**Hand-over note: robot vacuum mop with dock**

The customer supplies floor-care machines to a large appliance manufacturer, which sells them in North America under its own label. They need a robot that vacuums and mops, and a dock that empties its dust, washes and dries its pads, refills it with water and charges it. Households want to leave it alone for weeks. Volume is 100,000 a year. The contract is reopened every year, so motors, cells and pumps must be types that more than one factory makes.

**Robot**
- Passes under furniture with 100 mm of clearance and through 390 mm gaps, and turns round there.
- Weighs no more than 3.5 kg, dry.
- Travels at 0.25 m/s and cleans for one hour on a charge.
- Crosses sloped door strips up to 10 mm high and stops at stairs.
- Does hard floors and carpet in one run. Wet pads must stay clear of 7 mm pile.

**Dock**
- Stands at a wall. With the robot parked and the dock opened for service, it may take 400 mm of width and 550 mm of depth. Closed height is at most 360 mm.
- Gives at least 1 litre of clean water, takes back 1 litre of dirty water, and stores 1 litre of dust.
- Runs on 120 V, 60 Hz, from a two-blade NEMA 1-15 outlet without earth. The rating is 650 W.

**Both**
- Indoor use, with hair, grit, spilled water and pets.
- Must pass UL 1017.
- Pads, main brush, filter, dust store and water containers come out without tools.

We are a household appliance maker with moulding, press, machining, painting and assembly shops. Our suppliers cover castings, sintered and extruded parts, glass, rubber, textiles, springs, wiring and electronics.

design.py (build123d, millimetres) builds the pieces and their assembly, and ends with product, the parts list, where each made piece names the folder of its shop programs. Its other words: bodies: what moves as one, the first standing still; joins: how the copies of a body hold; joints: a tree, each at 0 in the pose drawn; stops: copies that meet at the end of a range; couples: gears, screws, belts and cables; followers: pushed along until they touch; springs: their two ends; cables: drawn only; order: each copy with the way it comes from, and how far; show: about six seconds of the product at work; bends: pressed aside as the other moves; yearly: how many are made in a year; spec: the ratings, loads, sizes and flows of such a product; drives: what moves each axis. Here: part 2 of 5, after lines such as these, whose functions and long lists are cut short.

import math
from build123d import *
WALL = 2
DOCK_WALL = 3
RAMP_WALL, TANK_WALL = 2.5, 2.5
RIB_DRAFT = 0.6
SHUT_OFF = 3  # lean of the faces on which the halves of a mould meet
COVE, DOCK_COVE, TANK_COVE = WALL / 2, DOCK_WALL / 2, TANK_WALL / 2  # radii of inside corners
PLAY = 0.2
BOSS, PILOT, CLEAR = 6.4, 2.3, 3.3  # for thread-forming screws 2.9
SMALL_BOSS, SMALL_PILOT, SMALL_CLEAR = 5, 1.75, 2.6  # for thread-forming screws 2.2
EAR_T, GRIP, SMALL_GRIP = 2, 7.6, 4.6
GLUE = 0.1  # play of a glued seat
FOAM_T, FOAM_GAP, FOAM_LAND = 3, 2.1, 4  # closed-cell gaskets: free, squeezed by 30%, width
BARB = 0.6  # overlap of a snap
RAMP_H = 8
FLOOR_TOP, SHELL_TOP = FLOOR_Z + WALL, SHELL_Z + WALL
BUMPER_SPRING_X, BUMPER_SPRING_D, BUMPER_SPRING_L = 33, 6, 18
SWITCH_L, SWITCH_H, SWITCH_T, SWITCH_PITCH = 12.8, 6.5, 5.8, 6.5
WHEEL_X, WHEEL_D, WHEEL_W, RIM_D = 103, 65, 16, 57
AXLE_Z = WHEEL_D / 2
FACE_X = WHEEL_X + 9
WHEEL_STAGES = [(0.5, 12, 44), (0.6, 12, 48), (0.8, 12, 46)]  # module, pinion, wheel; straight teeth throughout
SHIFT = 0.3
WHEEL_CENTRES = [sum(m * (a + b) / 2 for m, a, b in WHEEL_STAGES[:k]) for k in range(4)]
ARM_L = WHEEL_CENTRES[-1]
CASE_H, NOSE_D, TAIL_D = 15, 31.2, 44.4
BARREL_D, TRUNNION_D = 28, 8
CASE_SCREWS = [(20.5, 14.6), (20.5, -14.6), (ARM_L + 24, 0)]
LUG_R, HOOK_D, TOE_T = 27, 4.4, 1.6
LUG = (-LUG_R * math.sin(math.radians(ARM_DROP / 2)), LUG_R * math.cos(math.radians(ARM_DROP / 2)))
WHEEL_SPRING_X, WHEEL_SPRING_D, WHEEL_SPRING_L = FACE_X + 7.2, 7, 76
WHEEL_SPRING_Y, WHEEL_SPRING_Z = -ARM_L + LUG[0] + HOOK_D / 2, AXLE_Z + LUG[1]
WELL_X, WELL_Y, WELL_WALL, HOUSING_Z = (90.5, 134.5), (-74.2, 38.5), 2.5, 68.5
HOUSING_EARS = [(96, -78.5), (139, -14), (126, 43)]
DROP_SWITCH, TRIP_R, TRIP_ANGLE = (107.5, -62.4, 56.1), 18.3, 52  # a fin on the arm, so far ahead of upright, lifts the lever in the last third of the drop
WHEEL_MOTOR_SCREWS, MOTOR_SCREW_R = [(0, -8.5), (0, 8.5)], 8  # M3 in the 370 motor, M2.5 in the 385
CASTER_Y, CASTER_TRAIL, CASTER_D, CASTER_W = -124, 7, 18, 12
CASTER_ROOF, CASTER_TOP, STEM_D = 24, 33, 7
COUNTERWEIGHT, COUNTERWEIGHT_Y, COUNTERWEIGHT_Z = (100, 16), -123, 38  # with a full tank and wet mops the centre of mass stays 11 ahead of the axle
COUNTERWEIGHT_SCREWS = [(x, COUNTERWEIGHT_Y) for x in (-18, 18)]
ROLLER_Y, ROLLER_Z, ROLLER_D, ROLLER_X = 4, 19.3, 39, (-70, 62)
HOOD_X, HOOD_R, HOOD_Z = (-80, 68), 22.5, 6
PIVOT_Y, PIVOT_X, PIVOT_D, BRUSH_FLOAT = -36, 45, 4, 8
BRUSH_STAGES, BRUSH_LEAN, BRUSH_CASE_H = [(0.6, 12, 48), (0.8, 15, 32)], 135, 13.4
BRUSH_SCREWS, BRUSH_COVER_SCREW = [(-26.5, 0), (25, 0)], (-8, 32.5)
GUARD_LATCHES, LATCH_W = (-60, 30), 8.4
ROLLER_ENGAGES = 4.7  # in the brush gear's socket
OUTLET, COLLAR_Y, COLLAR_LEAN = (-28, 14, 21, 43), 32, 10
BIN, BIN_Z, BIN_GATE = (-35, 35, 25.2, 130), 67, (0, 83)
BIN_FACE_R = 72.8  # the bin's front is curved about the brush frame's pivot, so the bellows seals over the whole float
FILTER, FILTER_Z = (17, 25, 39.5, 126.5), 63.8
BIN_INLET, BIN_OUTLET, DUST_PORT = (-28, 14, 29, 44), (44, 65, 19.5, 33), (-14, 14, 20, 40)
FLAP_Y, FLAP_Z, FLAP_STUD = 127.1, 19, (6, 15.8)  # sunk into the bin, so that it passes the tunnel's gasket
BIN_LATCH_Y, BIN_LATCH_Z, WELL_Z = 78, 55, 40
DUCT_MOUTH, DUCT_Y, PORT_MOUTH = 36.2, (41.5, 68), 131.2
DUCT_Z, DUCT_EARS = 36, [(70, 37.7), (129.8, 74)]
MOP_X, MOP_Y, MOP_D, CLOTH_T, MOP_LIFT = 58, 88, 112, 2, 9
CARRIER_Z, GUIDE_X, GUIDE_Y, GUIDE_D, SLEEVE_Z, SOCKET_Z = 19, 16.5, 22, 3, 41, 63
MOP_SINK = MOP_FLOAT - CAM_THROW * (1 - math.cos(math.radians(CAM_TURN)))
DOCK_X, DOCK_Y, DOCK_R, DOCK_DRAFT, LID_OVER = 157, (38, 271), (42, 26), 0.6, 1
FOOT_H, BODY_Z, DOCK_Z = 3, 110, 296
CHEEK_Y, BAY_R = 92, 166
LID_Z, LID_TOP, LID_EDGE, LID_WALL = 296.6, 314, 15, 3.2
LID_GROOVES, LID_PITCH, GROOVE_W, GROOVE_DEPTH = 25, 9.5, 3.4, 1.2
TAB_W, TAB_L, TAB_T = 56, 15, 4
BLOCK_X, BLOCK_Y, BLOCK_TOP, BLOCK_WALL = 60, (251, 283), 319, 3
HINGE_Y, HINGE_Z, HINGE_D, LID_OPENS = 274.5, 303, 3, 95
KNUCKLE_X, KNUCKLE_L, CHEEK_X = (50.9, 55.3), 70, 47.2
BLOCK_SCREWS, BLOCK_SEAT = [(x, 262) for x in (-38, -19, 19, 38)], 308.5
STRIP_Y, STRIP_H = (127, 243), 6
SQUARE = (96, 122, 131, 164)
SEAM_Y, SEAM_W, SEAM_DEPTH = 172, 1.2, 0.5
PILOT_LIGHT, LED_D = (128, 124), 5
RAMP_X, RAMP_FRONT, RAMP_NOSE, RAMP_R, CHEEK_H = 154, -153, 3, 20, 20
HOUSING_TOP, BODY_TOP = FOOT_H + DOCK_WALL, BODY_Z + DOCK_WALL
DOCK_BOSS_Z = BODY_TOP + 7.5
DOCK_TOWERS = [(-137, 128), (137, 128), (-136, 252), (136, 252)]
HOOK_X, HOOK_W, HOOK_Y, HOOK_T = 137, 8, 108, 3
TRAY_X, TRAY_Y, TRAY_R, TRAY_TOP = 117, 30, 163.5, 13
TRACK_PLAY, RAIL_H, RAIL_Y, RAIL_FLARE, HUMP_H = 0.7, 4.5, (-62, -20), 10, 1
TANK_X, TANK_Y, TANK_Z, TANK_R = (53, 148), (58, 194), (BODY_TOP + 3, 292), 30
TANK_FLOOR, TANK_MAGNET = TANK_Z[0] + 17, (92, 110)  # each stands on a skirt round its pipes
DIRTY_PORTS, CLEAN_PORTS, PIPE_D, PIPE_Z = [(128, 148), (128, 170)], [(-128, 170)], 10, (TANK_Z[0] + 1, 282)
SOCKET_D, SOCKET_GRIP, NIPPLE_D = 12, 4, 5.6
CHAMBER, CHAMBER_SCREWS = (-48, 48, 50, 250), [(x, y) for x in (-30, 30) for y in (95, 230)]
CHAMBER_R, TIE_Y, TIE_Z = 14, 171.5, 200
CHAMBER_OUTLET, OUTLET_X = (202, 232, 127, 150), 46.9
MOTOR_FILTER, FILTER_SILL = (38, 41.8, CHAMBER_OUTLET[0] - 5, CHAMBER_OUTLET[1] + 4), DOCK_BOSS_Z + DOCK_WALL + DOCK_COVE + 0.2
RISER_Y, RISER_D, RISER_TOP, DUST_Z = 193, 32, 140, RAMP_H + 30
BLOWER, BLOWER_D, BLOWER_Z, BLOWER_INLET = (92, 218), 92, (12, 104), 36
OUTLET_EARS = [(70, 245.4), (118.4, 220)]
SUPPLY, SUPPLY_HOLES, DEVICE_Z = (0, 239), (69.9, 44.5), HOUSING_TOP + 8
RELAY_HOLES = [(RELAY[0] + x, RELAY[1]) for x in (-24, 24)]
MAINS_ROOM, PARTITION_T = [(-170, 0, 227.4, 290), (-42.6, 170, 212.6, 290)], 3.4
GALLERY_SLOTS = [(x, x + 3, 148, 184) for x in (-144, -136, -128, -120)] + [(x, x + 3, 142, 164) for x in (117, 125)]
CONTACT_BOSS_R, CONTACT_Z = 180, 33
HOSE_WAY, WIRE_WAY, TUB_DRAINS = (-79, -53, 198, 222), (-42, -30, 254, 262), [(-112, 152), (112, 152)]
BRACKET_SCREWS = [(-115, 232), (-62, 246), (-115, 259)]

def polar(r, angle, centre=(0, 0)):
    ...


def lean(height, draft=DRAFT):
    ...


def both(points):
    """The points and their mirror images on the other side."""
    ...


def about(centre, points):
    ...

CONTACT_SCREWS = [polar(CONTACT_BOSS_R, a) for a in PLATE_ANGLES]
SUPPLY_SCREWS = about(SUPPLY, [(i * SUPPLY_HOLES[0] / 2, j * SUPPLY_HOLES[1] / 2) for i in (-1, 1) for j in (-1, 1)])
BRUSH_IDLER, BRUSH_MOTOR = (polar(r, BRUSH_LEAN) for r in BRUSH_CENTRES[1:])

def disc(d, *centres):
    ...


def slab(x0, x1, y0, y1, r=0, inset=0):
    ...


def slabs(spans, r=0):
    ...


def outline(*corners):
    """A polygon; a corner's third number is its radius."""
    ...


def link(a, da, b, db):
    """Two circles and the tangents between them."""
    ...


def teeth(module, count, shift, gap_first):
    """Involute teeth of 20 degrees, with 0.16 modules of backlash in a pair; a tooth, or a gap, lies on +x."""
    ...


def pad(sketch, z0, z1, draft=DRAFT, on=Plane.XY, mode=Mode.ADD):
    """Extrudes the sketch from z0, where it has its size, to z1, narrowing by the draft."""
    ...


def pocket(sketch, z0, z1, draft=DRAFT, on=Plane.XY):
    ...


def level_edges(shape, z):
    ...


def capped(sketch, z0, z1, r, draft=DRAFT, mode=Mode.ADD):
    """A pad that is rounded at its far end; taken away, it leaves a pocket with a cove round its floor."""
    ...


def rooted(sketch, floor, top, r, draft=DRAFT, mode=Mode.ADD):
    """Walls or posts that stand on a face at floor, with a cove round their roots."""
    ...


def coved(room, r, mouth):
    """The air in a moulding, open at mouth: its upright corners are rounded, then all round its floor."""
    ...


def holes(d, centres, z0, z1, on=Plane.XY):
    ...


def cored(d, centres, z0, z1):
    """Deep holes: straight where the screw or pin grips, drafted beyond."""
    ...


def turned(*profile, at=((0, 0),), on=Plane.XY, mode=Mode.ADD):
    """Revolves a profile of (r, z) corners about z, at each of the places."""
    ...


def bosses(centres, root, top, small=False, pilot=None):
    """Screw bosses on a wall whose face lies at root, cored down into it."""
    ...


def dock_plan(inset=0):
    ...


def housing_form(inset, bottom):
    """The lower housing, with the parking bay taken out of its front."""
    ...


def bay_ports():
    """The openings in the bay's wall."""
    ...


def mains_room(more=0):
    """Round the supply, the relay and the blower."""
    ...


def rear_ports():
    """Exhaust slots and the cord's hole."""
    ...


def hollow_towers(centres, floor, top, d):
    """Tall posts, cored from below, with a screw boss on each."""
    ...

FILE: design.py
def make_dock_housing():
    with BuildPart() as housing:
        add(housing_form(0, FOOT_H))
        # A partition from floor to roof shuts the mains parts off from the hoses, whose gallery drains through the dryer's intake slots
        inside = housing_form(DOCK_WALL, HOUSING_TOP)
        gallery = inside - pad(mains_room(PARTITION_T), HOUSING_TOP - 0.5, BODY_Z, RIB_DRAFT, mode=Mode.PRIVATE)
        mains = inside & pad(mains_room(lean(BODY_Z - HOUSING_TOP, RIB_DRAFT)), BODY_Z, HOUSING_TOP - 0.5, RIB_DRAFT, mode=Mode.PRIVATE)
        add([coved(room.solid(), DOCK_COVE, BODY_Z) for room in (gallery, mains)], mode=Mode.SUBTRACT)
        for side in (1, -1):  # the seam down each side
            face = lambda z, depth: side * (DOCK_X - lean(DOCK_Z - z, DOCK_DRAFT) - depth)
            vee = lambda z: Face(Wire.make_polygon([(face(z, SEAM_DEPTH), SEAM_Y, z), *((face(z, -SEAM_DEPTH), SEAM_Y + w, z) for w in (-SEAM_W, SEAM_W))]))
            loft([vee(FOOT_H - 1), vee(BODY_Z + 1)], ruled=True, mode=Mode.SUBTRACT)
        pocket(slabs(GALLERY_SLOTS, 1), HOUSING_TOP, FOOT_H, 0)
        hollow_towers(DOCK_TOWERS, FOOT_H, BODY_Z, 16.4)
        hollow_towers(CONTACT_SCREWS, FOOT_H, CONTACT_Z, 11)
        bosses(SUPPLY_SCREWS + RELAY_HOLES, HOUSING_TOP, DEVICE_Z)
        rooted(disc(71, BLOWER) - disc(67, BLOWER), HOUSING_TOP, HOUSING_TOP + 12, COVE, RIB_DRAFT)  # ring for the blower's cradle
        pocket(slabs([(x - HOOK_W / 2 - PLAY, x + HOOK_W / 2 + PLAY, HOOK_Y - PLAY, HOOK_Y + HOOK_T + 1) for x in (-HOOK_X, HOOK_X)]), HOUSING_TOP + DOCK_COVE, FOOT_H, RIB_DRAFT)
        add([bay_ports(), rear_ports()], mode=Mode.SUBTRACT)
    return housing.part


def rim_notch():
    return pad(slab(-DOCK_X - 4, -DOCK_X + 5, *STRIP_Y), DOCK_Z + 1, DOCK_Z - STRIP_H, 3, mode=Mode.PRIVATE)


def side_square():
    floor = -DOCK_X + lean(DOCK_Z - SQUARE[2], DOCK_DRAFT) + 1
    return pad(slab(*SQUARE, 2), -200, floor, 0, Plane.YZ, Mode.PRIVATE)


def light_hole():
    return pad(disc(LED_D, PILOT_LIGHT), 0, -55, 0, Plane.XZ, Mode.PRIVATE)


def make_dock_body():
    with BuildPart() as body:
        pad(dock_plan(), DOCK_Z, BODY_Z, DOCK_DRAFT)
        capped(dock_plan(DOCK_WALL), DOCK_Z, BODY_TOP, DOCK_COVE, DOCK_DRAFT, Mode.SUBTRACT)
        # In the floor: a rib at each corner of a tank, which leads it onto its sockets and carries it
        root = BODY_TOP - 0.5
        for side, centre in zip((1, -1), TANK_CENTRES):
            corners = [(Pos(*centre) * Pos(i * (TANK_SIZE[0] / 2 - TANK_R), j * (TANK_SIZE[1] / 2 - TANK_R)) * Rot(0, 0, math.degrees(math.atan2(j, i)))) for i in (1, -1) for j in (1, -1)]
            ribs = lambda r: Sketch([(corner * slab(r, TANK_R + 4.6, -1.2, 1.2)).face() for corner in corners])
            pad(ribs(TANK_R - 2.6), root, TANK_FLOOR + 8, RIB_DRAFT)
            pad(ribs(TANK_R - 8), root, TANK_Z[0], RIB_DRAFT)
            pocket(tank_plan(side, -3.2), TANK_FLOOR + 8, TANK_FLOOR - 2, 29)
        # Bosses and the ways of air, water and wires. Spills drain into the gallery; each way to the mains parts has a kerb
        bosses(CHAMBER_SCREWS + BRACKET_SCREWS + OUTLET_EARS, BODY_TOP, DOCK_BOSS_Z)
        pad(slab(*HOSE_WAY, 5, -1.6), root, BODY_TOP + 4)
        pad(slab(*WIRE_WAY, 2, -1.6) + (outlet_plan(WALL + GLUE, 1.2) - outlet_plan(WALL + 1.7)), root, BODY_TOP + 7)
        pocket(slab(*WIRE_WAY, 2), BODY_TOP + 7, BODY_Z)
        ways = disc(CLEAR, *DOCK_TOWERS) + disc(SOCKET_D, *DIRTY_PORTS, *CLEAN_PORTS) + disc(RISER_D + 0.4, (0, RISER_Y)) + disc(BLOWER_INLET - 2, BLOWER)
        pocket(ways + disc(6, *TUB_DRAINS), BODY_TOP, BODY_Z, 0)
        pocket(slab(*HOSE_WAY, 5), BODY_TOP + 4, BODY_Z, 0)
        add([rim_notch(), side_square(), light_hole()], mode=Mode.SUBTRACT)
    return body.part


def tank_plan(side, inset=0):
    return slab(side * TANK_X[0], side * TANK_X[1], *TANK_Y, TANK_R, inset)


def chamber_window():
    return pad(slab(*CHAMBER_OUTLET, 3), 200, CHAMBER[1] - 8, 0, Plane.YZ, Mode.PRIVATE)


def hinge_bore(side, d):
    return pad(disc(d, (HINGE_Y, HINGE_Z)), side * 200, side * (CHEEK_X - 1), 0, Plane.YZ, Mode.PRIVATE)


def make_liner():
    """The deck under the lid, with the bag's chamber; it shows as the pale strip in the body's left rim."""
    with BuildPart() as liner:
        edge = DOCK_WALL + 0.3
        plan = lambda inset: dock_plan(edge + inset) + slab(-DOCK_X, -DOCK_X + 20, STRIP_Y[0] + 0.6, STRIP_Y[1] - 0.6, 0, inset)
        pad(plan(0), DOCK_Z, DOCK_Z - STRIP_H)
        add(coved(pad(plan(WALL), DOCK_Z - STRIP_H, DOCK_Z - DOCK_WALL, mode=Mode.PRIVATE).solid(), COVE, DOCK_Z - STRIP_H), mode=Mode.SUBTRACT)
        pad(slab(*CHAMBER, CHAMBER_R), DOCK_Z, DOCK_BOSS_Z)
        fillet([edge for edge in level_edges(liner.part, DOCK_Z - DOCK_WALL) if slab(*CHAMBER, 0, -1).face().is_inside((edge @ 0.5) - (0, 0, DOCK_Z - DOCK_WALL))], DOCK_COVE)
        fillet(level_edges(liner.part, DOCK_BOSS_Z), DOCK_COVE + DOCK_WALL)
        # A cross wall ties the sides against the suction, next to the outlet's gasket
        floor, (x0, x1, y0, y1) = DOCK_BOSS_Z + DOCK_WALL, MOTOR_FILTER
        room = pad(slab(*CHAMBER, CHAMBER_R, DOCK_WALL), DOCK_Z, floor, mode=Mode.PRIVATE) - pad(slab(-60, 60, TIE_Y - 1.5, TIE_Y + 1.5), floor - 0.5, TIE_Z, RIB_DRAFT, mode=Mode.PRIVATE)
        add(coved(room.solid(), DOCK_COVE, DOCK_Z), mode=Mode.SUBTRACT)
        pocket(tank_plan(1, -0.5) + tank_plan(-1, -0.5), DOCK_Z, DOCK_Z - DOCK_WALL, 0)
        pocket(disc(CLEAR, *CHAMBER_SCREWS) + disc(RISER_D + PLAY, (0, RISER_Y)), DOCK_BOSS_Z, DOCK_BOSS_Z + DOCK_WALL, 0)
        # The motor filter stands on a sill, above the cove, between two rails
        walls = pad(slab(*CHAMBER, CHAMBER_R, DOCK_WALL / 2), DOCK_Z, floor - 0.5, mode=Mode.PRIVATE)
        rails = slab(x0 - 2, 60, y0 - 2, y1 + 2) - slab(x0 - 0.1, 70, y0 - 0.1, y1 + 0.1) - slab(0, 70, y0 + 3, y1 - 3)
        sill = pad(slab(x0 - 1, 60, y0 - 1, y1 + 1), floor - 0.5, FILTER_SILL, RIB_DRAFT, mode=Mode.PRIVATE)
        add((pad(rails, floor - 0.5, CHAMBER_OUTLET[3], RIB_DRAFT, mode=Mode.PRIVATE) + sill) & walls)
        # The knuckles run forward as ribs beside the chamber
        toe, crest = HINGE_Y - KNUCKLE_L, HINGE_Z + 4
        knuckle = outline((toe, DOCK_Z), (HINGE_Y + 4.1, DOCK_Z), (HINGE_Y + 3.9, crest, 3.8), (HINGE_Y - 28, crest, 20), (toe + 0.2, DOCK_Z + 2))
        for side in (1, -1):
            span = [side * x for x in KNUCKLE_X]
            add(pad(knuckle, *span, 0, Plane.YZ, Mode.PRIVATE) & pad(slab(*span, toe - 5, 290), DOCK_Z, LID_TOP, RIB_DRAFT, mode=Mode.PRIVATE))
            add(hinge_bore(side, HINGE_D + PLAY), mode=Mode.SUBTRACT)
        fillet([edge for edge in level_edges(liner.part, DOCK_Z) if edge.length > KNUCKLE_L / 2 and toe < edge.center().Y and KNUCKLE_X[0] - 0.1 < abs(edge.center().X) < KNUCKLE_X[1] + 0.1], DOCK_COVE)
        add(chamber_window(), mode=Mode.SUBTRACT)
    return liner.part


def lid_slots():
    """Room for the hinge's cheeks and knuckles; the front edges slant with the block's round corners"""
    inner, outer = CHEEK_X - 1.6, BLOCK_X + 1.2
    slot = outline((inner, HINGE_Y - 20.5, 1.5), (outer, HINGE_Y - 14.2, 3), (outer, HINGE_Y + 2), (inner, HINGE_Y + 2))
    right = pad(slot, LID_Z - 1, LID_TOP + 1, SHUT_OFF, mode=Mode.PRIVATE)
    return right + right.mirror(Plane.YZ)


def lid_form(inset):
    with BuildPart(mode=Mode.PRIVATE) as form:
        pad(dock_plan(inset - LID_OVER), LID_Z, LID_TOP - inset)
        fillet(form.faces().sort_by(Axis.Z)[-1].edges(), LID_EDGE - inset)
    return form.part


def make_lid():
    with BuildPart() as lid:
        add(lid_form(0))
        add(lid_form(LID_WALL), mode=Mode.SUBTRACT)
        # Grooves from front to back, which run on over both edges
        groove = lid_groove()
        add([Pos((k - (LID_GROOVES - 1) / 2) * LID_PITCH, 0, 0) * groove for k in range(LID_GROOVES)], mode=Mode.SUBTRACT)
        front = DOCK_Y[0]
        pad(outline((-TAB_W / 2, front + 1.2), (-TAB_W / 2, front - TAB_L, 10), (TAB_W / 2, front - TAB_L, 10), (TAB_W / 2, front + 1.2)), LID_Z, LID_Z + TAB_T, 5)
        # Sunk seats for the hinge block's bosses
        add(pad(disc(BOSS + 4.6, *BLOCK_SCREWS), LID_TOP, BLOCK_SEAT - WALL, mode=Mode.PRIVATE) & lid_form(LID_WALL / 2))
        pocket(disc(BOSS + 0.6, *BLOCK_SCREWS), LID_TOP + 1, BLOCK_SEAT)
        holes(CLEAR, BLOCK_SCREWS, BLOCK_SEAT, BLOCK_SEAT - WALL)
        add(lid_slots(), mode=Mode.SUBTRACT)
    return lid.part


def lid_groove():
    """One V groove: along the lid's top, round both edge radii and down the skirts."""
    front, rear = DOCK_Y[0] - LID_OVER + lean(LID_TOP - LID_EDGE - LID_Z), DOCK_Y[1] + LID_OVER - lean(LID_TOP - LID_EDGE - LID_Z)
    half, over, centre = GROOVE_W / 2 + 0.7, 0.5, LID_TOP - LID_EDGE
    with BuildPart() as groove:
        pad(outline((-half, LID_TOP + over), (0, LID_TOP - GROOVE_DEPTH), (half, LID_TOP + over)), -front - LID_EDGE, LID_EDGE - rear, 0, Plane.XZ)
        for end, way in ((front, 1), (rear, -1)):
            vee = outline((-half, end - way * over), (0, end + way * GROOVE_DEPTH), (half, end - way * over))
            revolve(Plane.XY.offset(centre) * vee, Axis((0, end + way * LID_EDGE, centre), (-way, 0, 0)), 90)
            pad(vee, centre, LID_Z - 1, 0)
    return groove.part


def make_hinge_block():
    with BuildPart() as block:
        top, under = BLOCK_TOP - 2, BLOCK_TOP - BLOCK_WALL
        plan = lambda i: outline((i - BLOCK_X, BLOCK_Y[0] + i, 12 - i), (BLOCK_X - i, BLOCK_Y[0] + i, 12 - i), (BLOCK_X - i, BLOCK_Y[1] - i, 3 - i), (i - BLOCK_X, BLOCK_Y[1] - i, 3 - i))
        pad(plan(0), top, BLOCK_TOP, 25)
        pad(plan(0), top, HINGE_Z - 5, RIB_DRAFT)
        add(coved(pad(plan(BLOCK_WALL), HINGE_Z - 5, under, RIB_DRAFT, mode=Mode.PRIVATE).solid(), COVE, HINGE_Z - 5), mode=Mode.SUBTRACT)
        # Each pin has a cheek on both sides of its knuckle
        cheeks = [(KNUCKLE_X[1] + 0.3, BLOCK_X - 1, HINGE_Y + 3.5), (CHEEK_X, KNUCKLE_X[0] - 0.3, BLOCK_Y[1] - 1)]
        pad(slabs([(s * a, s * b, HINGE_Y - 12, back) for s in (1, -1) for a, b, back in cheeks]), under + 0.5, HINGE_Z - 5, RIB_DRAFT)
        # Seen from the side: the front stands on the lid and the cheeks reach the pins; between the knuckles, the back comes flat against the body's rear wall
        side = lambda *back: outline((240, LID_TOP), (HINGE_Y - 12, LID_TOP), (HINGE_Y - 5.5, HINGE_Z - 5, 4), (HINGE_Y + 4.2, HINGE_Z - 5, 4), *back, (300, 330), (240, 330))
        stop = lambda y: (y, HINGE_Z - (HINGE_Y - DOCK_Y[1] + (y - HINGE_Y) * math.cos(math.radians(LID_OPENS))) / math.sin(math.radians(LID_OPENS)))
        ends = pad(side((HINGE_Y + 5.4, HINGE_Z + 5.2), (300, HINGE_Z + 5.2)), -70, 70, 0, Plane.YZ, Mode.PRIVATE)
        middle = pad(outline(stop(HINGE_Y + 4.4), stop(300), (300, 330), (HINGE_Y + 4.4, 330)), -70, 70, 0, Plane.YZ, Mode.PRIVATE)
        add(ends + (middle & pad(slab(0.3 - KNUCKLE_X[0], KNUCKLE_X[0] - 0.3, 270, 290), under + 0.5, HINGE_Z - 6, RIB_DRAFT, mode=Mode.PRIVATE)), mode=Mode.INTERSECT)
        pad(disc(BOSS, *BLOCK_SCREWS), under + 0.5, BLOCK_SEAT, RIB_DRAFT)
        pocket(disc(PILOT + 0.05, *BLOCK_SCREWS), BLOCK_SEAT, under + 0.6, RIB_DRAFT)
        add([hinge_bore(s, HINGE_D - 0.04) for s in (1, -1)], mode=Mode.SUBTRACT)
    return block.part


def ramp_form(inset, bottom):
    """The ramp's deck with its sloping nose, and a cheek on each side that rises to the housing."""
    x, front, rear, top = RAMP_X - inset, RAMP_FRONT + inset, CHEEK_Y + 1 - inset, RAMP_H - inset
    plan = outline((-x, front, RAMP_R - inset), (x, front, RAMP_R - inset), (x, rear), (-x, rear))
    deck = outline((RAMP_FRONT - 1, -1), (RAMP_FRONT - 1, RAMP_NOSE - inset), (RAMP_FRONT + 30, top, 60), (200, top), (200, -1))
    cheek = outline((-15, 0.5), (-15, top), (CHEEK_Y + 2, CHEEK_H - inset), (CHEEK_Y + 2, 0.5))
    form = pad(deck, -200, 200, 0, Plane.YZ, Mode.PRIVATE)
    sides = pad(plan, bottom, 30, mode=Mode.PRIVATE)
    form = (form & sides).solid()
    if inset:
        form = form.fillet(1, [edge for edge in form.edges() if min((edge @ t).Z for t in (0, 1)) > bottom + 0.5 and any(face.distance_to(edge @ 0.5) < 0.01 for face in sides.faces())])
    for side in (1, -1):
        span = slab(side * (RAMP_X - 11.6 + inset), side * 190, -50, 150)
        flank = pad(span, top - 3, 30, 3, mode=Mode.PRIVATE) if inset else rooted(span, top, 30, RAMP_WALL / 2, 3, Mode.PRIVATE)
        ridge = (pad(cheek, side * 130, side * 200, 0, Plane.YZ, Mode.PRIVATE) & flank & sides).solid()
        if inset:
            ridge = ridge.fillet(RAMP_WALL / 2, [edge for edge in ridge.edges() if edge.length > 50 and edge.center().Z > top])
        form += ridge
    return form


def tray_plan(inset):
    plan = disc(2 * (TRAY_R - inset)) & slab(-TRAY_X, TRAY_X, TRAY_Y, 200, 20, inset)
    return Sketch([plan.face().fillet_2d(8 - inset, plan.vertices().group_by(Axis.Y)[-1])])


def make_ramp():
    with BuildPart() as ramp:
        add(ramp_form(0, 0))
        add(ramp_form(RAMP_WALL, 0), mode=Mode.SUBTRACT)
        # Ribs under the wheel tracks, the pan for the wash tray, and two hooks that the housing is set down over
        ribs = slabs([(x - 0.7, x + 0.7, RAMP_FRONT + 34, TRAY_Y - 6) for x in (-WHEEL_X, -52, 0, 52, WHEEL_X)])
        pad(ribs + slabs([(-130, 130, y - 0.7, y + 0.7) for y in (-110, -55, 0)]), RAMP_H - RAMP_WALL + 0.5, 0, RIB_DRAFT)
        pad(tray_plan(-RAMP_WALL - 0.3), 0, RAMP_H)
        fillet([edge for edge in level_edges(ramp.part, RAMP_H - RAMP_WALL) if edge.length > TRAY_X and abs(edge.center().Y - TRAY_Y) < 2 * RAMP_WALL], COVE)
        capped(tray_plan(-0.3), RAMP_H, WALL, COVE, mode=Mode.SUBTRACT)
        pocket(disc(8, (0, MOP_Y)), WALL, WALL - 0.7)  # clears the tray's gate
        # A flared rail steers each tyre against a chock, which sets the robot's heading; a hump keeps it there
        reach = lambda h: math.sqrt(h * (WHEEL_D - h))
        inner, outer, chock, hump = WHEEL_X - WHEEL_W / 2 - 2, WHEEL_X + WHEEL_W / 2 + TRACK_PLAY, reach(RAIL_H), -reach(HUMP_H)
        rail = [(inner, chock), (outer, chock), (outer, RAIL_Y[1]), (outer + RAIL_FLARE, RAIL_Y[0])]
        rail += [(x + RAMP_WALL, y) for x, y in rail[:1:-1]] + [(outer + RAMP_WALL, chock + RAMP_WALL), (inner, chock + RAMP_WALL)]
        for side in (1, -1):
            pad(outline(*((side * x, y) for x, y in rail)), RAMP_H - 0.5, RAMP_H + RAIL_H)
            pad(outline((hump, RAMP_H), (hump - 0.1, RAMP_H + HUMP_H), (hump - 3, RAMP_H + HUMP_H), (hump - 12, RAMP_H)), side * inner, side * (outer + 1), 0, Plane.YZ)
        hooks = lambda front: slabs([(x - HOOK_W / 2, x + HOOK_W / 2, front, HOOK_Y + HOOK_T) for x in (-HOOK_X, HOOK_X)])
        pad(hooks(CHEEK_Y - 0.5), 0, FOOT_H - PLAY)
        pad(hooks(HOOK_Y), 0, HOUSING_TOP + 2)
    return ramp.part


# Robot: wheel modules. A gear case has its pivot at the origin, the axle on +x, and z outward.

FIRST_PIN, SECOND_PIN, AXLE = ((s, 0) for s in WHEEL_CENTRES[1:])


def case_plan(inset=0):
    return link((0, 0), NOSE_D - 2 * inset, AXLE, TAIL_D - 2 * inset)


LUG_TOE_Z = WHEEL_SPRING_X - FACE_X - 1
SPRING_POST_Y = WHEEL_SPRING_Y + WHEEL_SPRING_L + HOOK_D / 2


def lug_toe(more=0):
    return link(LUG, 2.6 + more, polar(1.8, 160, LUG), 2 + more)


def gear_case():
    """The arm: it holds the motor in its barrel and the gears in its cup."""
    journal = WELL_X[0] + WELL_WALL + 0.3 - FACE_X
    pad(case_plan(-0.2), CASE_H, 0, RIB_DRAFT)
    capped(case_plan(WALL - 0.2), CASE_H, WALL, COVE, RIB_DRAFT, Mode.SUBTRACT)
    pad(disc(SMALL_BOSS + 0.4, *CASE_SCREWS[2:]), CASE_H, CASE_H - 7, RIB_DRAFT)
    pad(disc(SMALL_BOSS - 0.6, *CASE_SCREWS[:2]), WALL - 0.5, CASE_H, RIB_DRAFT)
    cored(SMALL_PILOT, CASE_SCREWS, CASE_H, CASE_H - 6)
    turned((12.4, 0), (NOSE_D / 2 - 0.3, 0), (15, journal), (BARREL_D / 2, journal), (BARREL_D / 2, journal - 3), (12.65, journal - 3))
    holes(6.5, [(0, 0)], 0, WALL)
    pad(link(polar(16, 90 + TRIP_ANGLE), 3.4, polar(TRIP_R, 90 + TRIP_ANGLE), 2.4), CASE_H, -8, RIB_DRAFT)  # fin that trips the wheel switch
    holes(3.2, WHEEL_MOTOR_SCREWS, 0, WALL)
    pad(disc(5, FIRST_PIN), WALL, 3.2, 0)
    pad(disc(5, SECOND_PIN), 0, -1, 0)
    pad(disc(5, SECOND_PIN), WALL, 2.4, 0)
    holes(1.97, [FIRST_PIN, SECOND_PIN], 0, 3.2)
    pad(disc(13, AXLE), 0, -3, 0)
    pocket(disc(9, AXLE), WALL, -3, 0.55)
    # Lug and peg for the spring, with a toe that keeps the hook on
    pad(link((0, 0), 18, LUG, HOOK_D) - case_plan(1), CASE_H, CASE_H - 4, RIB_DRAFT)
    pad(disc(HOOK_D - 0.1, LUG), CASE_H - 4, LUG_TOE_Z - TOE_T, RIB_DRAFT)
    pad(lug_toe(1) & disc(HOOK_D + 0.2, LUG), CASE_H, LUG_TOE_Z, 0)
    pad(lug_toe(), LUG_TOE_Z, LUG_TOE_Z - TOE_T, 0)


def make_left_gear_case():
    with BuildPart() as case:
        gear_case()
    return case.part


def make_right_gear_case():
    with BuildPart() as case:
        gear_case()
        mirror(about=Plane.XZ, mode=Mode.REPLACE)
    return case.part


def make_gear_cover():
    with BuildPart() as cover:
        top, shoulder = CASE_H + WALL, WELL_X[1] - WELL_WALL - 0.3 - FACE_X
        pad(case_plan(-0.2) + disc(SMALL_BOSS + 0.4, CASE_SCREWS[2]), CASE_H, top, 0)
        pad(case_plan(WALL - 0.1) - case_plan(WALL + 0.8) - disc(SMALL_BOSS + 1, *CASE_SCREWS), CASE_H, CASE_H - 0.8, 0)  # locating lip
        pad(disc(12), top, shoulder, 0)
        pad(disc(TRUNNION_D), shoulder, shoulder + 3, 0)
        pocket(disc(TRUNNION_D - 3.6), CASE_H, shoulder + 1.2)
        pad(disc(5, FIRST_PIN, SECOND_PIN), CASE_H, CASE_H - 0.4, 0)
        holes(2.05, [FIRST_PIN, SECOND_PIN], CASE_H - 0.4, CASE_H + 1.1)
        pad(disc(12, AXLE), CASE_H, 11.6)
        holes(7.96, [AXLE], 11.6, CASE_H)
        holes(5, [AXLE], CASE_H, CASE_H + 1)
        holes(SMALL_CLEAR, CASE_SCREWS, CASE_H, top)
    return cover.part


def pinion(stage, z0, z1):
    pad(teeth(stage[0], stage[1], SHIFT, False), z0, z1, 0)


def gear_wheel(stage, z0, z1, hub):
    """A wheel, cored to a web of 2 between hub and rim."""
    module, _, count = stage
    pad(teeth(module, count, -SHIFT, True), z0, z1, 0)
    core = disc(module * (count - 3.1) - 3.6) - disc(hub)
    pocket(core, z0, (z0 + z1) / 2 - 1)
    pocket(core, z1, (z0 + z1) / 2 + 1)


def make_wheel_pinion():
    with BuildPart() as gear:
        pinion(WHEEL_STAGES[0], 2.6, 7.9)
        holes(1.96, [(0, 0)], 2.6, 7.9)
    return gear.part


def make_first_gear():
    with BuildPart() as gear:
        gear_wheel(WHEEL_STAGES[0], 3.4, 7.4, 9)
        pinion(WHEEL_STAGES[1], 7.4, 14.4)
        holes(2.15, [(0, 0)], 3.4, 14.4)
    return gear.part


def make_second_gear():
    with BuildPart() as gear:
        gear_wheel(WHEEL_STAGES[1], 10, 14, 12.4)
        pinion(WHEEL_STAGES[2], 2.6, 10)
        pad(disc(6), 14, 14.4, 0)
        pocket(disc(10) - disc(6), 14, 12)
        holes(2.15, [(0, 0)], 2.6, 14.4)
    return gear.part


GEAR_GATE = (6.2, 0)


def make_output_gear():
    with BuildPart() as gear:
        gear_wheel(WHEEL_STAGES[2], 3, 9.4, 8.4)
        pad(disc(8), 3, 2.3, 0)
        pad(disc(8), 9.4, 10.7, 0)
        pad(disc(2.2, GEAR_GATE), 7, 10.7)  # the melt comes in through this stub, clear of the bush
        holes(3.88, [(0, 0)], 2.3, 10.7)
    return gear.part


AXLE_PROFILE = [(0, -18), (3.6, -18), (3.8, -17.8), (3.8, -17), (2.48, -17), (2.48, 1.9), (1.98, 2.3), (1.98, 15.1), (1.6, 15.5), (0, 15.5)]
AXLE_KNURLS = [(-16.5, -10.5), (3, 10)]  # under the wheel and under the output gear


def make_axle():
    with BuildPart() as axle:
        turned(*AXLE_PROFILE)
    return axle.part


WHEEL_SPAN = (WHEEL_X - WHEEL_W / 2 - FACE_X, WHEEL_X + WHEEL_W / 2 - FACE_X)


def make_wheel():
    with BuildPart() as wheel:
        inner, outer = WHEEL_SPAN
        r = RIM_D / 2
        turned((2.44, inner), (r, inner), (r + 0.2, outer), (r - 1.8, outer), (r - 2, inner + WALL, 1), (4.7, inner + WALL, 0.5), (4.5, -3.4), (2.7, -3.4), (2.6, inner + 6.5), (2.44, inner + 6.5))
        for a in range(0, 360, 60):
            pad(Rot(0, 0, a) * slab(4, r - 1, -0.7, 0.7), inner + 1, -6, RIB_DRAFT)
    return wheel.part


def make_tyre():
    with BuildPart() as tyre:
        inner, outer = WHEEL_SPAN
        turned((RIM_D / 2 - 0.7, inner), (WHEEL_D / 2 - 1.6, inner), (WHEEL_D / 2 - 1.6, outer), (RIM_D / 2 - 0.5, outer))
        ring = disc(WHEEL_D) - disc(WHEEL_D - 5)
        for first, end in ((0, inner), (10, outer)):  # two staggered rows of tread blocks
            blocks = Sketch([(Rot(0, 0, first + a) * slab(-3.4, 3.4, 20, 40)).face() for a in range(0, 360, 20)])
            pad(ring & blocks, (inner + outer) / 2, end, 0)
    return tyre.part


def spring_slot(side=1):
    """Through the roof, to hook the spring on from above; its rear end is a shelf for the post."""
    x = side * WHEEL_SPRING_X
    return pad(slab(x - 4.6, x + 4.6, WHEEL_SPRING_Y - 8.4, SPRING_POST_Y + 7.2, 1.4), HOUSING_Z + 1, WHEEL_SPRING_Z - 1, SHUT_OFF, mode=Mode.PRIVATE)


def wheel_housing():
    """The fender, with the upper halves of the arm's bearings, its two stops, the spring's post and the switch's pocket."""
    (x0, x1), (y0, y1) = WELL_X, WELL_Y
    corners = lambda i: [(x0 + i, y0 + i), (x1 - 4 - 0.62 * i, y0 + i), (x1 - i, y0 + 8 + 0.24 * i), (x1 - i, y1 - i), (x0 + i, y1 - i)]
    plan = lambda i: outline(*((x, y, 4.4 - i) for x, y in corners(i)))
    under = HOUSING_Z - WALL
    front, outer, rear = HOUSING_EARS
    webs = [(front[0] - 3, front[0] + 3, front[1], y0 + 1), (x1 - 1, outer[0], outer[1] - 3, outer[1] + 3), (rear[0] - 3, rear[0] + 3, y1 - 1, rear[1])]
    capped(plan(0), AXLE_Z, HOUSING_Z, TANK_COVE + WALL, RIB_DRAFT)
    pad(disc(7, *HOUSING_EARS) + slabs(webs), AXLE_Z, AXLE_Z + EAR_T, 0)
    capped(plan(WELL_WALL - 0.1), AXLE_Z, under, TANK_COVE, RIB_DRAFT, Mode.SUBTRACT)
    holes(CLEAR, HOUSING_EARS, AXLE_Z, AXLE_Z + EAR_T)
    add(arm_seats(), mode=Mode.SUBTRACT)
    rim = FACE_X + CASE_H - 3.5
    pad(slab(rim, x1 - 1.5, -1.2, 1.2), under + 0.5, AXLE_Z + TAIL_D / 2 + 0.2, RIB_DRAFT)
    reach = -ARM_L - LUG[0] + HOOK_D / 2
    pad(slab(rim, x1 - 1.5, reach - 0.08, reach + 2.2), under + 0.5, WHEEL_SPRING_Z - 2, RIB_DRAFT)
    pad(slab(rim + 0.5, rim + 2.5, reach + 1, reach + 9), under + 0.5, WHEEL_SPRING_Z - 1.5, RIB_DRAFT)
    # The post rises to the upper shell, which keeps the hook on
    pad(slab(WHEEL_SPRING_X - 6.2, WHEEL_SPRING_X + 6.2, SPRING_POST_Y - HOOK_D / 2, SPRING_POST_Y + 9), under + 0.5, WHEEL_SPRING_Z - 3.5, RIB_DRAFT)
    add(spring_slot(), mode=Mode.SUBTRACT)
    pad(disc(HOOK_D - 0.4, (WHEEL_SPRING_X, SPRING_POST_Y + 0.1)), WHEEL_SPRING_Z - 1.5, HOUSING_Z, RIB_DRAFT)
    # The switch's pocket, and the gutter for its lead
    x, y, z = DROP_SWITCH
    seat = (x - SWITCH_T / 2, x + SWITCH_T / 2, y - SWITCH_L / 2, y + SWITCH_L / 2)
    pad(slab(seat[0] - 1.7, seat[1] + 1.7, y0 + 1.5, seat[3] + 1.7), under + 0.5, z - 2, RIB_DRAFT)
    pad(slab(x0 + 1.5, seat[0], y - 3.6, y + 3.6), under + 0.5, z + 1.5, RIB_DRAFT)
    pocket(slab(*seat, 0, -GLUE), z - 2, z + 1.5, 0)
    pocket(slab(*seat, 0, 0.6), HOUSING_Z, z + 1.5)
    pocket(slab(x0 - 1, x, y - 2, y + 2), HOUSING_Z, z + 3.2)


def arm_seats(side=1):
    seats = [(BARREL_D, WELL_X[0] - 2, WELL_X[0] + 4), (TRUNNION_D, WELL_X[1] - 4, WELL_X[1] + 2)]
    return [pad(disc(d + 0.3, (-ARM_L, AXLE_Z)), side * a, side * b, 0, Plane.YZ, Mode.PRIVATE) for d, a, b in seats]


def make_left_wheel_housing():
    with BuildPart() as housing:
        wheel_housing()
    return housing.part


def make_right_wheel_housing():
    with BuildPart() as housing:
        wheel_housing()
        mirror(about=Plane.YZ, mode=Mode.REPLACE)
    return housing.part


WHEEL_SPRING = dict(wire=0.8, outer=WHEEL_SPRING_D, active_coils=48, free_length=50, fitted_length=WHEEL_SPRING_L, ends="hooks")  # the robot's weight holds the arms on their upper stops
BUMPER_SPRING = dict(wire=0.4, outer=BUMPER_SPRING_D, active_coils=9, free_length=27, fitted_length=BUMPER_SPRING_L, ends="closed")

MOP_SPRING = dict(wire=0.35, outer=4.6, active_coils=18, free_length=30, fitted_length=SOCKET_Z - SLEEVE_Z + MOP_SINK, ends="closed")  # with its drive's weight a mop presses with 2.8 N


def coil(spring):
    with BuildPart() as tube:
        pad(disc(spring["outer"]) - disc(spring["outer"] - 2 * spring["wire"]), 0, spring["fitted_length"], 0)
    return tube.part


def make_wheel_spring():
    return coil(WHEEL_SPRING)


def make_bumper_spring():
    return coil(BUMPER_SPRING)


def make_mop_spring():
    return coil(MOP_SPRING)


# Robot: caster

FORK_Z = CASTER_ROOF - 0.3


def caster_bore(side):
    return pad(disc(1.96, (CASTER_TRAIL, CASTER_D / 2)), side * 40, side * (CASTER_W / 2 - 0.5), 0, Plane.YZ, Mode.PRIVATE)


def make_caster_fork():
    with BuildPart() as fork:
        under = FORK_Z - 0.5 - WALL
        turned((0, under), (17.5, under), (17.4, FORK_Z - 0.5), (6, FORK_Z - 0.5), (6, CASTER_ROOF), (STEM_D / 2, CASTER_ROOF), (STEM_D / 2 - 0.1, CASTER_TOP + 0.3), (0, CASTER_TOP + 0.3))
        cored(PILOT, [(0, 0)], CASTER_TOP + 0.3, under + 1.4)
        cheek = outline((-10, under + 1), (14, under + 1), (CASTER_TRAIL + 4.5, 5, 4), (CASTER_TRAIL - 4, 5, 4))
        for side in (1, -1):
            span = (side * (CASTER_W / 2 + 0.3), side * (CASTER_W / 2 + 3))
            add(pad(cheek, *span, 0, Plane.YZ, Mode.PRIVATE) & pad(slab(*span, -20, 20), under + 1, 0, RIB_DRAFT, mode=Mode.PRIVATE))
            add(caster_bore(side), mode=Mode.SUBTRACT)
    return fork.part


def make_counterweight():
    with BuildPart() as bar:
        length, square = COUNTERWEIGHT
        pad(slab(-length / 2, length / 2, -square / 2, square / 2), 0, square, 0)
        holes(3.5, [(x, 0) for x, _ in COUNTERWEIGHT_SCREWS], 0, square)
    return bar.part


def make_caster_roller():
    with BuildPart() as roller:
        r, w = CASTER_D / 2, CASTER_W / 2
        turned((1.1, -w), (r - 0.8, -w, 0.6), (r, 0, 20), (r - 0.8, w, 0.6), (1.1, w))
        for end in (w, -w):
            pocket(disc(CASTER_D - 5.4) - disc(5.6), end, math.copysign(1, end))
    return roller.part


# Robot: main brush. Its gear case has the roller's axis at the origin and z outward.


def hood_section(inset):
    r, y = HOOD_R - inset, ROLLER_Y
    spread = lean(r)
    return outline((y - r - spread, ROLLER_Z), (y - r + 0.02, ROLLER_Z + r, r - 0.4), (y + r - 0.02, ROLLER_Z + r, r - 0.4), (y + r + spread, ROLLER_Z))


def hood_slots():
    """Open below: for the roller's bush at one end, for the gear case's spigot at the other."""
    slots = [(9, HOOD_X[0] - 2, HOOD_X[0] + 3), (17.2, HOOD_X[1] - 3, HOOD_X[1] + 2)]
    return [pad(link((ROLLER_Y, ROLLER_Z), d, (ROLLER_Y, 0), d + 0.6), a, b, 0, Plane.YZ, Mode.PRIVATE) for d, a, b in slots]


def collar_end(z):
    return COLLAR_Y - (z - ROLLER_Z) * math.tan(math.radians(COLLAR_LEAN))


def hood_outlet():
    return pad(slab(*OUTLET, 1.3, -0.3), -50, -ROLLER_Y - 6, RIB_DRAFT, Plane.XZ, Mode.PRIVATE)


def hood_pilots():
    return pad(disc(PILOT, *about((ROLLER_Y, ROLLER_Z), BRUSH_SCREWS)), 110, HOOD_X[1] - 8.5, 0, Plane.YZ, Mode.PRIVATE)


def on_hood(way, *corners):
    """A section whose corners count outward from the hood's rear (1) or front (-1) wall."""
    return outline(*((ROLLER_Y + way * (HOOD_R + lean(HOOD_R) + out), z) for out, z in corners))


def make_brush_frame():
    with BuildPart() as frame:
        half = HOOD_R + lean(HOOD_R)
        plan = lambda inset: slab(*HOOD_X, ROLLER_Y - half, ROLLER_Y + half, 0, inset)
        ends = lambda inset: pad(slab(HOOD_X[0] + inset, HOOD_X[1] - inset, -60, 60), ROLLER_Z, 60, mode=Mode.PRIVATE)
        add(pad(hood_section(0), -100, 100, 0, Plane.YZ, Mode.PRIVATE) & ends(0))
        pad(plan(0), ROLLER_Z, HOOD_Z, RIB_DRAFT)
        # Outlet to the bin
        top = OUTLET[3] + WALL + 0.3
        side = outline((ROLLER_Y + 3.6, ROLLER_Z), (COLLAR_Y, ROLLER_Z), (collar_end(top), top), (ROLLER_Y + 4, top))
        add(pad(side, -60, 60, 0, Plane.YZ, Mode.PRIVATE) & pad(slab(OUTLET[0] - 2.6, OUTLET[1] + 2.6, -60, 60), ROLLER_Z, top, RIB_DRAFT, mode=Mode.PRIVATE))
        # Pivot arms, the tab that rests on the chassis, bosses for the gear case, ridges for the guard's latches
        for side in (1, -1):
            arm = slab(side * (PIVOT_X - 1.5), side * (PIVOT_X + 1.7), PIVOT_Y - 3, ROLLER_Y - 10)
            pad(arm, ROLLER_Z, ROLLER_Z + 4.5)
            pad(arm, ROLLER_Z, ROLLER_Z - 2.3)
            pad(disc(PIVOT_D, (PIVOT_Y, ROLLER_Z)), side * PIVOT_X, side * (PIVOT_X + 6.5), 0, Plane.YZ)
        tab = slab(HOOD_X[0] - 8, HOOD_X[0] + 1, ROLLER_Y + 8, ROLLER_Y + 18)
        pad(tab, ROLLER_Z, FLOOR_TOP)
        for y, z in about((ROLLER_Y, ROLLER_Z), BRUSH_SCREWS):
            pad(link((y, z), 6, (y + math.copysign(4, ROLLER_Y - y), z), 5), HOOD_X[1], HOOD_X[1] - 10, 0, Plane.YZ)
        for x in GUARD_LATCHES:
            for way in (1, -1):
                pad(on_hood(way, (-0.5, ROLLER_Z - 2.6), (0.8, ROLLER_Z), (-0.5, ROLLER_Z + 1.3)), x - LATCH_W / 2 - 1, x + LATCH_W / 2 + 1, 0, Plane.YZ)
        vault = (pad(hood_section(WALL), -100, 100, 0, Plane.YZ, Mode.PRIVATE) & ends(WALL)).solid()
        arches = [edge for face in vault.faces() if abs(face.normal_at().X) > 0.9 for edge in face.edges() if edge not in level_edges(vault, ROLLER_Z)]
        add(vault.fillet(COVE, arches), mode=Mode.SUBTRACT)
        inset = WALL - lean(ROLLER_Z - HOOD_Z, RIB_DRAFT)
        pocket(slab(*HOOD_X, ROLLER_Y - half, ROLLER_Y + half, COVE + inset, inset), HOOD_Z, ROLLER_Z, RIB_DRAFT)
        add([*hood_slots(), hood_outlet(), hood_pilots()], mode=Mode.SUBTRACT)
    return frame.part


def brush_case_plan(inset=0):
    return link((0, 0), 33.2 - 2 * inset, BRUSH_IDLER, 36 - 2 * inset) + link(BRUSH_IDLER, 36 - 2 * inset, BRUSH_MOTOR, 30 - 2 * inset)


def brush_case_lobes():
    inward = lambda p, to: (p[0] + (to[0] - p[0]) * 0.4, p[1] + (to[1] - p[1]) * 0.4)
    lobes = [link(p, 6.4, inward(p, to), 3) for p, to in zip(BRUSH_SCREWS, (BRUSH_IDLER, (0, 0)))]
    return lobes[0] + lobes[1] + disc(SMALL_BOSS + 0.4, BRUSH_COVER_SCREW)


BRUSH_MOTOR_SCREWS = [polar(MOTOR_SCREW_R, BRUSH_LEAN + a, BRUSH_MOTOR) for a in (90, -90)]


def make_brush_gear_case():
    with BuildPart() as case:
        pad(brush_case_plan() + brush_case_lobes(), BRUSH_CASE_H, 0, RIB_DRAFT)
        pocket(brush_case_plan(WALL), BRUSH_CASE_H, WALL, RIB_DRAFT)
        pad(disc(17), 0, -2.5, 0)
        holes(13.2, [(0, 0)], -2.5, WALL)
        pad(disc(5, BRUSH_IDLER), WALL, 2.3, 0)
        holes(1.97, [BRUSH_IDLER], 0, 2.3)
        holes(10.1, [BRUSH_MOTOR], 0, WALL)
        holes(2.7, BRUSH_MOTOR_SCREWS, 0, WALL)
        pocket(disc(CLEAR + 0.2, *BRUSH_SCREWS), BRUSH_CASE_H, 0, RIB_DRAFT)
        cored(SMALL_PILOT, [BRUSH_COVER_SCREW], BRUSH_CASE_H, WALL)
    return case.part


def make_brush_gear_cover():
    with BuildPart() as cover:
        top = BRUSH_CASE_H + WALL
        pad(brush_case_plan() + brush_case_lobes(), BRUSH_CASE_H, top, 0)
        pad(brush_case_plan(WALL + 0.1) - brush_case_plan(WALL + 1), BRUSH_CASE_H, BRUSH_CASE_H - 0.6, 0)  # locating lip
        pad(disc(5, BRUSH_IDLER), BRUSH_CASE_H, BRUSH_CASE_H - 0.6, 0)
        holes(2.05, [BRUSH_IDLER], BRUSH_CASE_H - 0.6, top - 0.9)
        holes(5.2, [(0, 0)], BRUSH_CASE_H, top)
        holes(CLEAR, BRUSH_SCREWS, BRUSH_CASE_H, top)
        holes(SMALL_CLEAR, [BRUSH_COVER_SCREW], BRUSH_CASE_H, top)
    return cover.part


def make_brush_pinion():
    with BuildPart() as gear:
        pinion(BRUSH_STAGES[0], 7.2, 12.6)
        holes(2.26, [(0, 0)], 7.2, 12.6)
    return gear.part


def make_brush_idler():
    with BuildPart() as gear:
        pinion(BRUSH_STAGES[1], 2.5, 8.6)
        gear_wheel(BRUSH_STAGES[0], 8.6, 12.6, 15)
        pocket(disc(12) - disc(5.4), 12.6, 10.6)
        holes(2.15, [(0, 0)], 2.5, 12.6)
        pocket(disc(7.6) - disc(5), 2.5, 7)
    return gear.part


DRIVE_SQUARE = 7


def make_brush_gear():
    with BuildPart() as gear:
        gear_wheel(BRUSH_STAGES[1], 2.6, 8.1, 14.4)
        pad(disc(13), 2.2, -2.5, 0)
        pad(disc(14.4), 2.6, 2.2, 0)
        pad(disc(6.2), 8.1, BRUSH_CASE_H - 0.2, RIB_DRAFT)
        pad(disc(5), BRUSH_CASE_H - 0.2, BRUSH_CASE_H + WALL, 0)
        pocket(slab(-DRIVE_SQUARE / 2, DRIVE_SQUARE / 2, -DRIVE_SQUARE / 2, DRIVE_SQUARE / 2, 0, -0.12), -2.5, 6, RIB_DRAFT)
        holes(2.4, [(0, 0)], 6, BRUSH_CASE_H + 0.5)
    return gear.part


CORE_D = (21, 18)  # at the idle end and at the driven end
DRIVE_END = HOOD_X[1] - 2.5 + ROLLER_ENGAGES


def make_roller_core():
    with BuildPart() as core:
        (x0, x1), (r0, r1) = ROLLER_X, (d / 2 for d in CORE_D)
        turned((r0, x0), (r1, x1), (0, x1), (0, x1 - WALL), (r1 - WALL, x1 - WALL), (r0 - WALL, x0))
        pad(slab(-DRIVE_SQUARE / 2, DRIVE_SQUARE / 2, -DRIVE_SQUARE / 2, DRIVE_SQUARE / 2, 1), x1, DRIVE_END, RIB_DRAFT)
        chamfer(core.faces().sort_by(Axis.Z)[-1].edges(), 0.5)  # lead-in
        pocket(disc(3.6), x1 - WALL, DRIVE_END - 2)
    return core.part


def make_roller_sleeve():
    """Six rubber blades; they run straight."""
    with BuildPart() as sleeve:
        (x0, x1), (r0, r1) = ROLLER_X, (d / 2 - 0.3 for d in CORE_D)
        pad(Sketch([(Rot(0, 0, a) * outline((9.5, -1.3), (ROLLER_D / 2, -0.5), (ROLLER_D / 2, 0.5), (9.5, 1.3))).face() for a in range(0, 360, 60)]), x0, x1, 0)
        turned((0, x0), (r0 + WALL, x0), (r1 + WALL, x1), (0, x1))
        turned((0, x0), (r0, x0), (r1, x1), (0, x1), mode=Mode.SUBTRACT)
    return sleeve.part


def make_roller_cap():
    with BuildPart() as cap:
        x0, r = ROLLER_X[0], CORE_D[0] / 2 - WALL - GLUE
        turned((0, x0 - 10), (2.1, x0 - 10), (2.45, x0 - 9.5), (2.45, x0 - 1.8), (14, x0 - 1.8), (14, x0), (r, x0), (r, x0 + 2.5), (r - 0.3, x0 + 3), (r - 1.6, x0 + 3), (r - 1.7, x0), (1.1, x0), (1, x0 - 8.5), (0, x0 - 8.5))
    return cap.part


GUARD_Z, GUARD_NOSE = HOOD_Z - WALL, ROLLER_Y - 27.5


def guard_latches(*section):
    """One section at each of the four latches."""
    arms = [pad(slab(x - LATCH_W / 2, x + LATCH_W / 2, -40, 40), GUARD_Z - 1, 30, SHUT_OFF, mode=Mode.PRIVATE) for x in GUARD_LATCHES]
    return [pad(on_hood(way, *section), -100, 100, 0, Plane.YZ, Mode.PRIVATE) & arm for arm in arms for way in (1, -1)]


def under_barbs():
    return guard_latches((-0.7, GUARD_Z - 1), (1.15, GUARD_Z - 1), (0.9, ROLLER_Z + 0.05), (0.8 - BARB, ROLLER_Z + BARB + 0.15))


def under_nose():
    slope = outline((GUARD_NOSE + 4.2, GUARD_Z - 1), (GUARD_NOSE - 5.6, HOOD_Z + 4), (GUARD_NOSE - 5.9, GUARD_Z - 1))
    return pad(slope, -100, 100, 0, Plane.YZ, Mode.PRIVATE) & pad(slab(HOOD_X[0] + 1, HOOD_X[1] - 1.5, -40, 0), GUARD_Z - 1, 20, SHUT_OFF, mode=Mode.PRIVATE)


def make_brush_guard():
    """Snaps on the hood. Its nose rides up sills, and a finger under it pulls the guard off."""
    with BuildPart() as guard:
        pad(slab(HOOD_X[0], HOOD_X[1] - 0.5, GUARD_NOSE, ROLLER_Y + 25.6, 1), HOOD_Z, GUARD_Z, 10)
        nose = outline((GUARD_NOSE + 2.4, HOOD_Z), (GUARD_NOSE - 5.6, HOOD_Z + 5.8), (GUARD_NOSE - 5.6, HOOD_Z + 4), (GUARD_NOSE, HOOD_Z))
        add(pad(nose, -100, 100, 0, Plane.YZ, Mode.PRIVATE) & pad(slab(HOOD_X[0] + 1, HOOD_X[1] - 1.5, -40, 0), GUARD_Z - 1, 20, SHUT_OFF, mode=Mode.PRIVATE))
        pocket(slab(ROLLER_X[0] - 2.4, ROLLER_X[1] + 0.6, ROLLER_Y - 15, ROLLER_Y + 15, 1), HOOD_Z, GUARD_Z)
        # Two saddles under the roller's bush; the second stands behind its flange and keeps the drive square in its socket
        saddles = [(HOOD_X[0] + 0.1, HOOD_X[0] + 2.1, ROLLER_Y - 4.5, ROLLER_Y + 4.5), (ROLLER_X[0] - 5, ROLLER_X[0] - 3.1, ROLLER_Y - 7, ROLLER_Y + 7)]
        pad(slabs(saddles), HOOD_Z, ROLLER_Z - 1.5, RIB_DRAFT)
        holes(9, [(ROLLER_Y, ROLLER_Z)], HOOD_X[0] - 1, ROLLER_X[0] - 2.6, Plane.YZ)
        pad(slabs([(HOOD_X[0] + 2.05, HOOD_X[0] + 3.6, ROLLER_Y + y, ROLLER_Y + y + 8) for y in (-18, 10)]), HOOD_Z, HOOD_Z + 2.5, 0)  # lips inside the hood's end
        tip = ROLLER_Z + BARB + 0.15
        add(guard_latches((0.5, HOOD_Z), (2.6, HOOD_Z), (2.3, tip + 2.3), (1.2, tip + 2.3), (0.8 - BARB, tip + 0.2), (0.8 - BARB, tip)))
        add([*under_barbs(), under_nose()], mode=Mode.SUBTRACT)
    return guard.part


BELLOWS_Y = ROLLER_Y + HOOD_R - 1.5


def bellows_sweep():
    """The cylinder that the lip's edge moves on: 0.3 into the bin's front, and 0.5 once the tunnel's gasket has pushed the bin to its stop."""
    return pad(disc(2 * (BIN_FACE_R + 0.3), (PIVOT_Y, ROLLER_Z)), -90, 90, 0, Plane.YZ, Mode.PRIVATE)


def make_bellows():
    """Glued into the brush frame's collar; its thin, flared lip slides on the bin's curved front, and suction draws it tight."""
    with BuildPart() as bellows:
        x0, x1, z0, z1 = OUTLET
        ring = lambda more, y: Face(Wire.make_polygon([(x, y(z), z) for x, z in ((x0 - more, z0 - more), (x1 + more, z0 - more), (x1 + more, z1 + more), (x0 - more, z1 + more))]))
        stations = (lambda z: BELLOWS_Y, lambda z: collar_end(z) + 0.2, lambda z: collar_end(z) + 8.2)
        loft([ring(more, y) for more, y in zip((0.1, 0.1, 5), stations)], ruled=True)
        loft([ring(more, y) for more, y in zip((-1, -0.9, 4.2), stations)], ruled=True, mode=Mode.SUBTRACT)
        add(bellows_sweep(), mode=Mode.INTERSECT)
    return bellows.part


def make_scraper():
    """A soft blade under the guard, behind the roller."""
    with BuildPart() as scraper:
        y, z = ROLLER_Y + 15.5, HOOD_Z - WALL
        pad(outline((y, z), (y + 5.5, z), (y + 5.5, z - 1), (y + 1.3, z - 1), (y + 1, 0.1), (y + 0.3, 0.1)), *ROLLER_X, 0, Plane.YZ)
    return scraper.part


def make_pivot_cap():
    with BuildPart() as cap:
        pad(slab(-2.2, 2.2, 0, 12, 1) + disc(6), 0, EAR_T, 0)
        holes(SMALL_CLEAR, [(0, 0)], 0, EAR_T)
    return cap.part


# Robot: air and water


def bin_windows():
    """The inlet, the outlet behind the filter, and the emptying port with the recess and the two holes for its flap."""
    inlet = pad(slab(*BIN_INLET, 2), 0, -FILTER[2], 0, Plane.XZ, Mode.PRIVATE)
    outlet = pad(slab(*BIN_OUTLET, 2), 70, BIN[1] - 3.6, 0, Plane.YZ, Mode.PRIVATE)
    top = FLAP_Z + 18.2
    port = pad(slab(-9.5, 9.5, FLAP_Z + 2, FLAP_Z + 12.5, 3) + disc(2.4, *about((0, FLAP_Z), both([FLAP_STUD]))), -170, 3 - FLAP_Y, 0, Plane.XZ, Mode.PRIVATE)
    port += pad(outline((FLAP_Y, FLAP_Z - 0.4), (170, FLAP_Z - 0.4), (170, top + 2.9), (BIN[3], top + 2.9), (FLAP_Y, top)), -12, 12, 0, Plane.YZ, Mode.PRIVATE)
    return inlet, outlet, port


def bin_form(inset):
    r, knee = BIN_FACE_R + inset, 5
    y, z = polar(r, knee, (PIVOT_Y, ROLLER_Z))
    front = (disc(2 * r, (PIVOT_Y, ROLLER_Z)) & slab(0, 60, z, 90)) + outline((0, 0), (y + lean(z, 1.5), 0), (y, z), (0, z))
    return pad(slab(*BIN, 6, inset), BIN_Z, FLOOR_TOP + inset, mode=Mode.PRIVATE) - pad(front, -50, 50, 0, Plane.YZ, Mode.PRIVATE)


def make_bin():
    with BuildPart() as box:
        add(bin_form(0))
        add(coved(bin_form(WALL).solid(), COVE, BIN_Z), mode=Mode.SUBTRACT)
        # Suction draws the filter against two rails, a sill and a rib of the lid
        x0, x1, y0, y1 = FILTER
        rails = slabs([(x1, x1 + 2.2, 0, y0 + 3.5), (x1, x1 + 2.2, y1 - 3.5, 140)])
        add(pad(rails, FLOOR_TOP, FILTER_Z, RIB_DRAFT, mode=Mode.PRIVATE) & bin_form(WALL / 2))
        pad(slabs([(x0 - 1.6, x0 - PLAY, 60, 106), (x1 + 0.1, x1 + 1.5, y0, y1)]), FLOOR_TOP + 1, FLOOR_TOP + 5, 0)
        backing = outline((FLAP_Y - 2.3, FLOOR_TOP + 1), (FLAP_Y + 1, FLOOR_TOP + 1), (FLAP_Y + 1, FLAP_Z + 22.2), (FLAP_Y - 1.9, FLAP_Z + 19))
        add(pad(backing, -20, 20, 0, Plane.YZ, Mode.PRIVATE) & pad(slab(-14, 14, 120, 140), FLOOR_TOP, BIN_Z, mode=Mode.PRIVATE))
        # Ledges for the lid's latches, and a bevel that leads the foot past the gaskets
        pad(slabs([(side * (BIN[1] - 1.4), side * (BIN[1] + 0.8), BIN_LATCH_Y - 6, BIN_LATCH_Y + 6) for side in (1, -1)]), BIN_Z, BIN_LATCH_Z, RIB_DRAFT)
        knee = FLOOR_TOP + 2.4
        add(pad(slab(*BIN, 6, -2), FLOOR_TOP, knee, 0, mode=Mode.PRIVATE) - pad(slab(*BIN, 6, lean(BIN_Z - knee)), knee, FLOOR_TOP, 18, mode=Mode.PRIVATE), mode=Mode.SUBTRACT)
        add(bin_windows(), mode=Mode.SUBTRACT)
    return box.part


def plug_lid(plan, rim, top, lip):
    """A lid with a lip, so far in from its edge, that goes into the mouth of its vessel."""
    pad(plan(0), rim, top)
    pad(plan(lip) - plan(lip + 1.4), rim, rim - FOAM_T, 0)


def lid_seal(width, depth, r, wall):
    """The outer size and corner radius of the foam band on a lid's lip, in a vessel of these sizes."""
    inset = wall + FOAM_GAP - FOAM_T
    return dict(width=width - 2 * inset, depth=depth - 2 * inset, r=r - inset, web=FOAM_T)


def frame_seal(width, depth, r, web):
    with BuildPart() as seal:
        span = (-width / 2, width / 2, -depth / 2, depth / 2)
        pad(slab(*span, r) - slab(*span, r, web), 0, FOAM_T, 0)
    return seal.part


def arch_corners(width, height):
    """A gasket over a tunnel's mouth; its legs stand on the floor."""
    half = [(width / 2, height), (width / 2, 0), (width / 2 + FOAM_LAND, 0), (width / 2 + FOAM_LAND, height + FOAM_LAND)]
    return half + [(-x, y) for x, y in half[::-1]]


def arch_seal(width, height):
    with BuildPart() as seal:
        pad(outline(*arch_corners(width, height)), 0, FOAM_T, 0)
    return seal.part


BIN_SEAL = lid_seal(BIN[1] - BIN[0], BIN[3] - BIN[2], 6, WALL)
DUCT_GASKET = (DUCT_Y[1] - DUCT_Y[0] - 2 * WALL, DUCT_Z - WALL - FLOOR_TOP)
TUNNEL_GASKET = (DUST_PORT[1] - DUST_PORT[0], DUST_PORT[3] - FLOOR_TOP)


def make_bin_seal():
    return frame_seal(**BIN_SEAL)


def make_duct_gasket():
    return arch_seal(*DUCT_GASKET)


def make_tunnel_gasket():
    return arch_seal(*TUNNEL_GASKET)


def bin_latches(*section):
    """One section on each side; its corners count outward from the bin's rim."""
    arm = pad(slab(-50, 50, BIN_LATCH_Y - 5, BIN_LATCH_Y + 5), BIN_Z + WALL, 40, SHUT_OFF, mode=Mode.PRIVATE)
    return [pad(outline(*((side * (BIN[1] + out), z) for out, z in section)), 0, -BIN[3], 0, Plane.XZ, Mode.PRIVATE) & arm for side in (1, -1)]


def over_barbs():
    return bin_latches((-0.65, BIN_Z + WALL), (1.15, BIN_Z + WALL), (0.9, BIN_LATCH_Z - 0.1), (0.7 - BARB, BIN_LATCH_Z - 0.1))
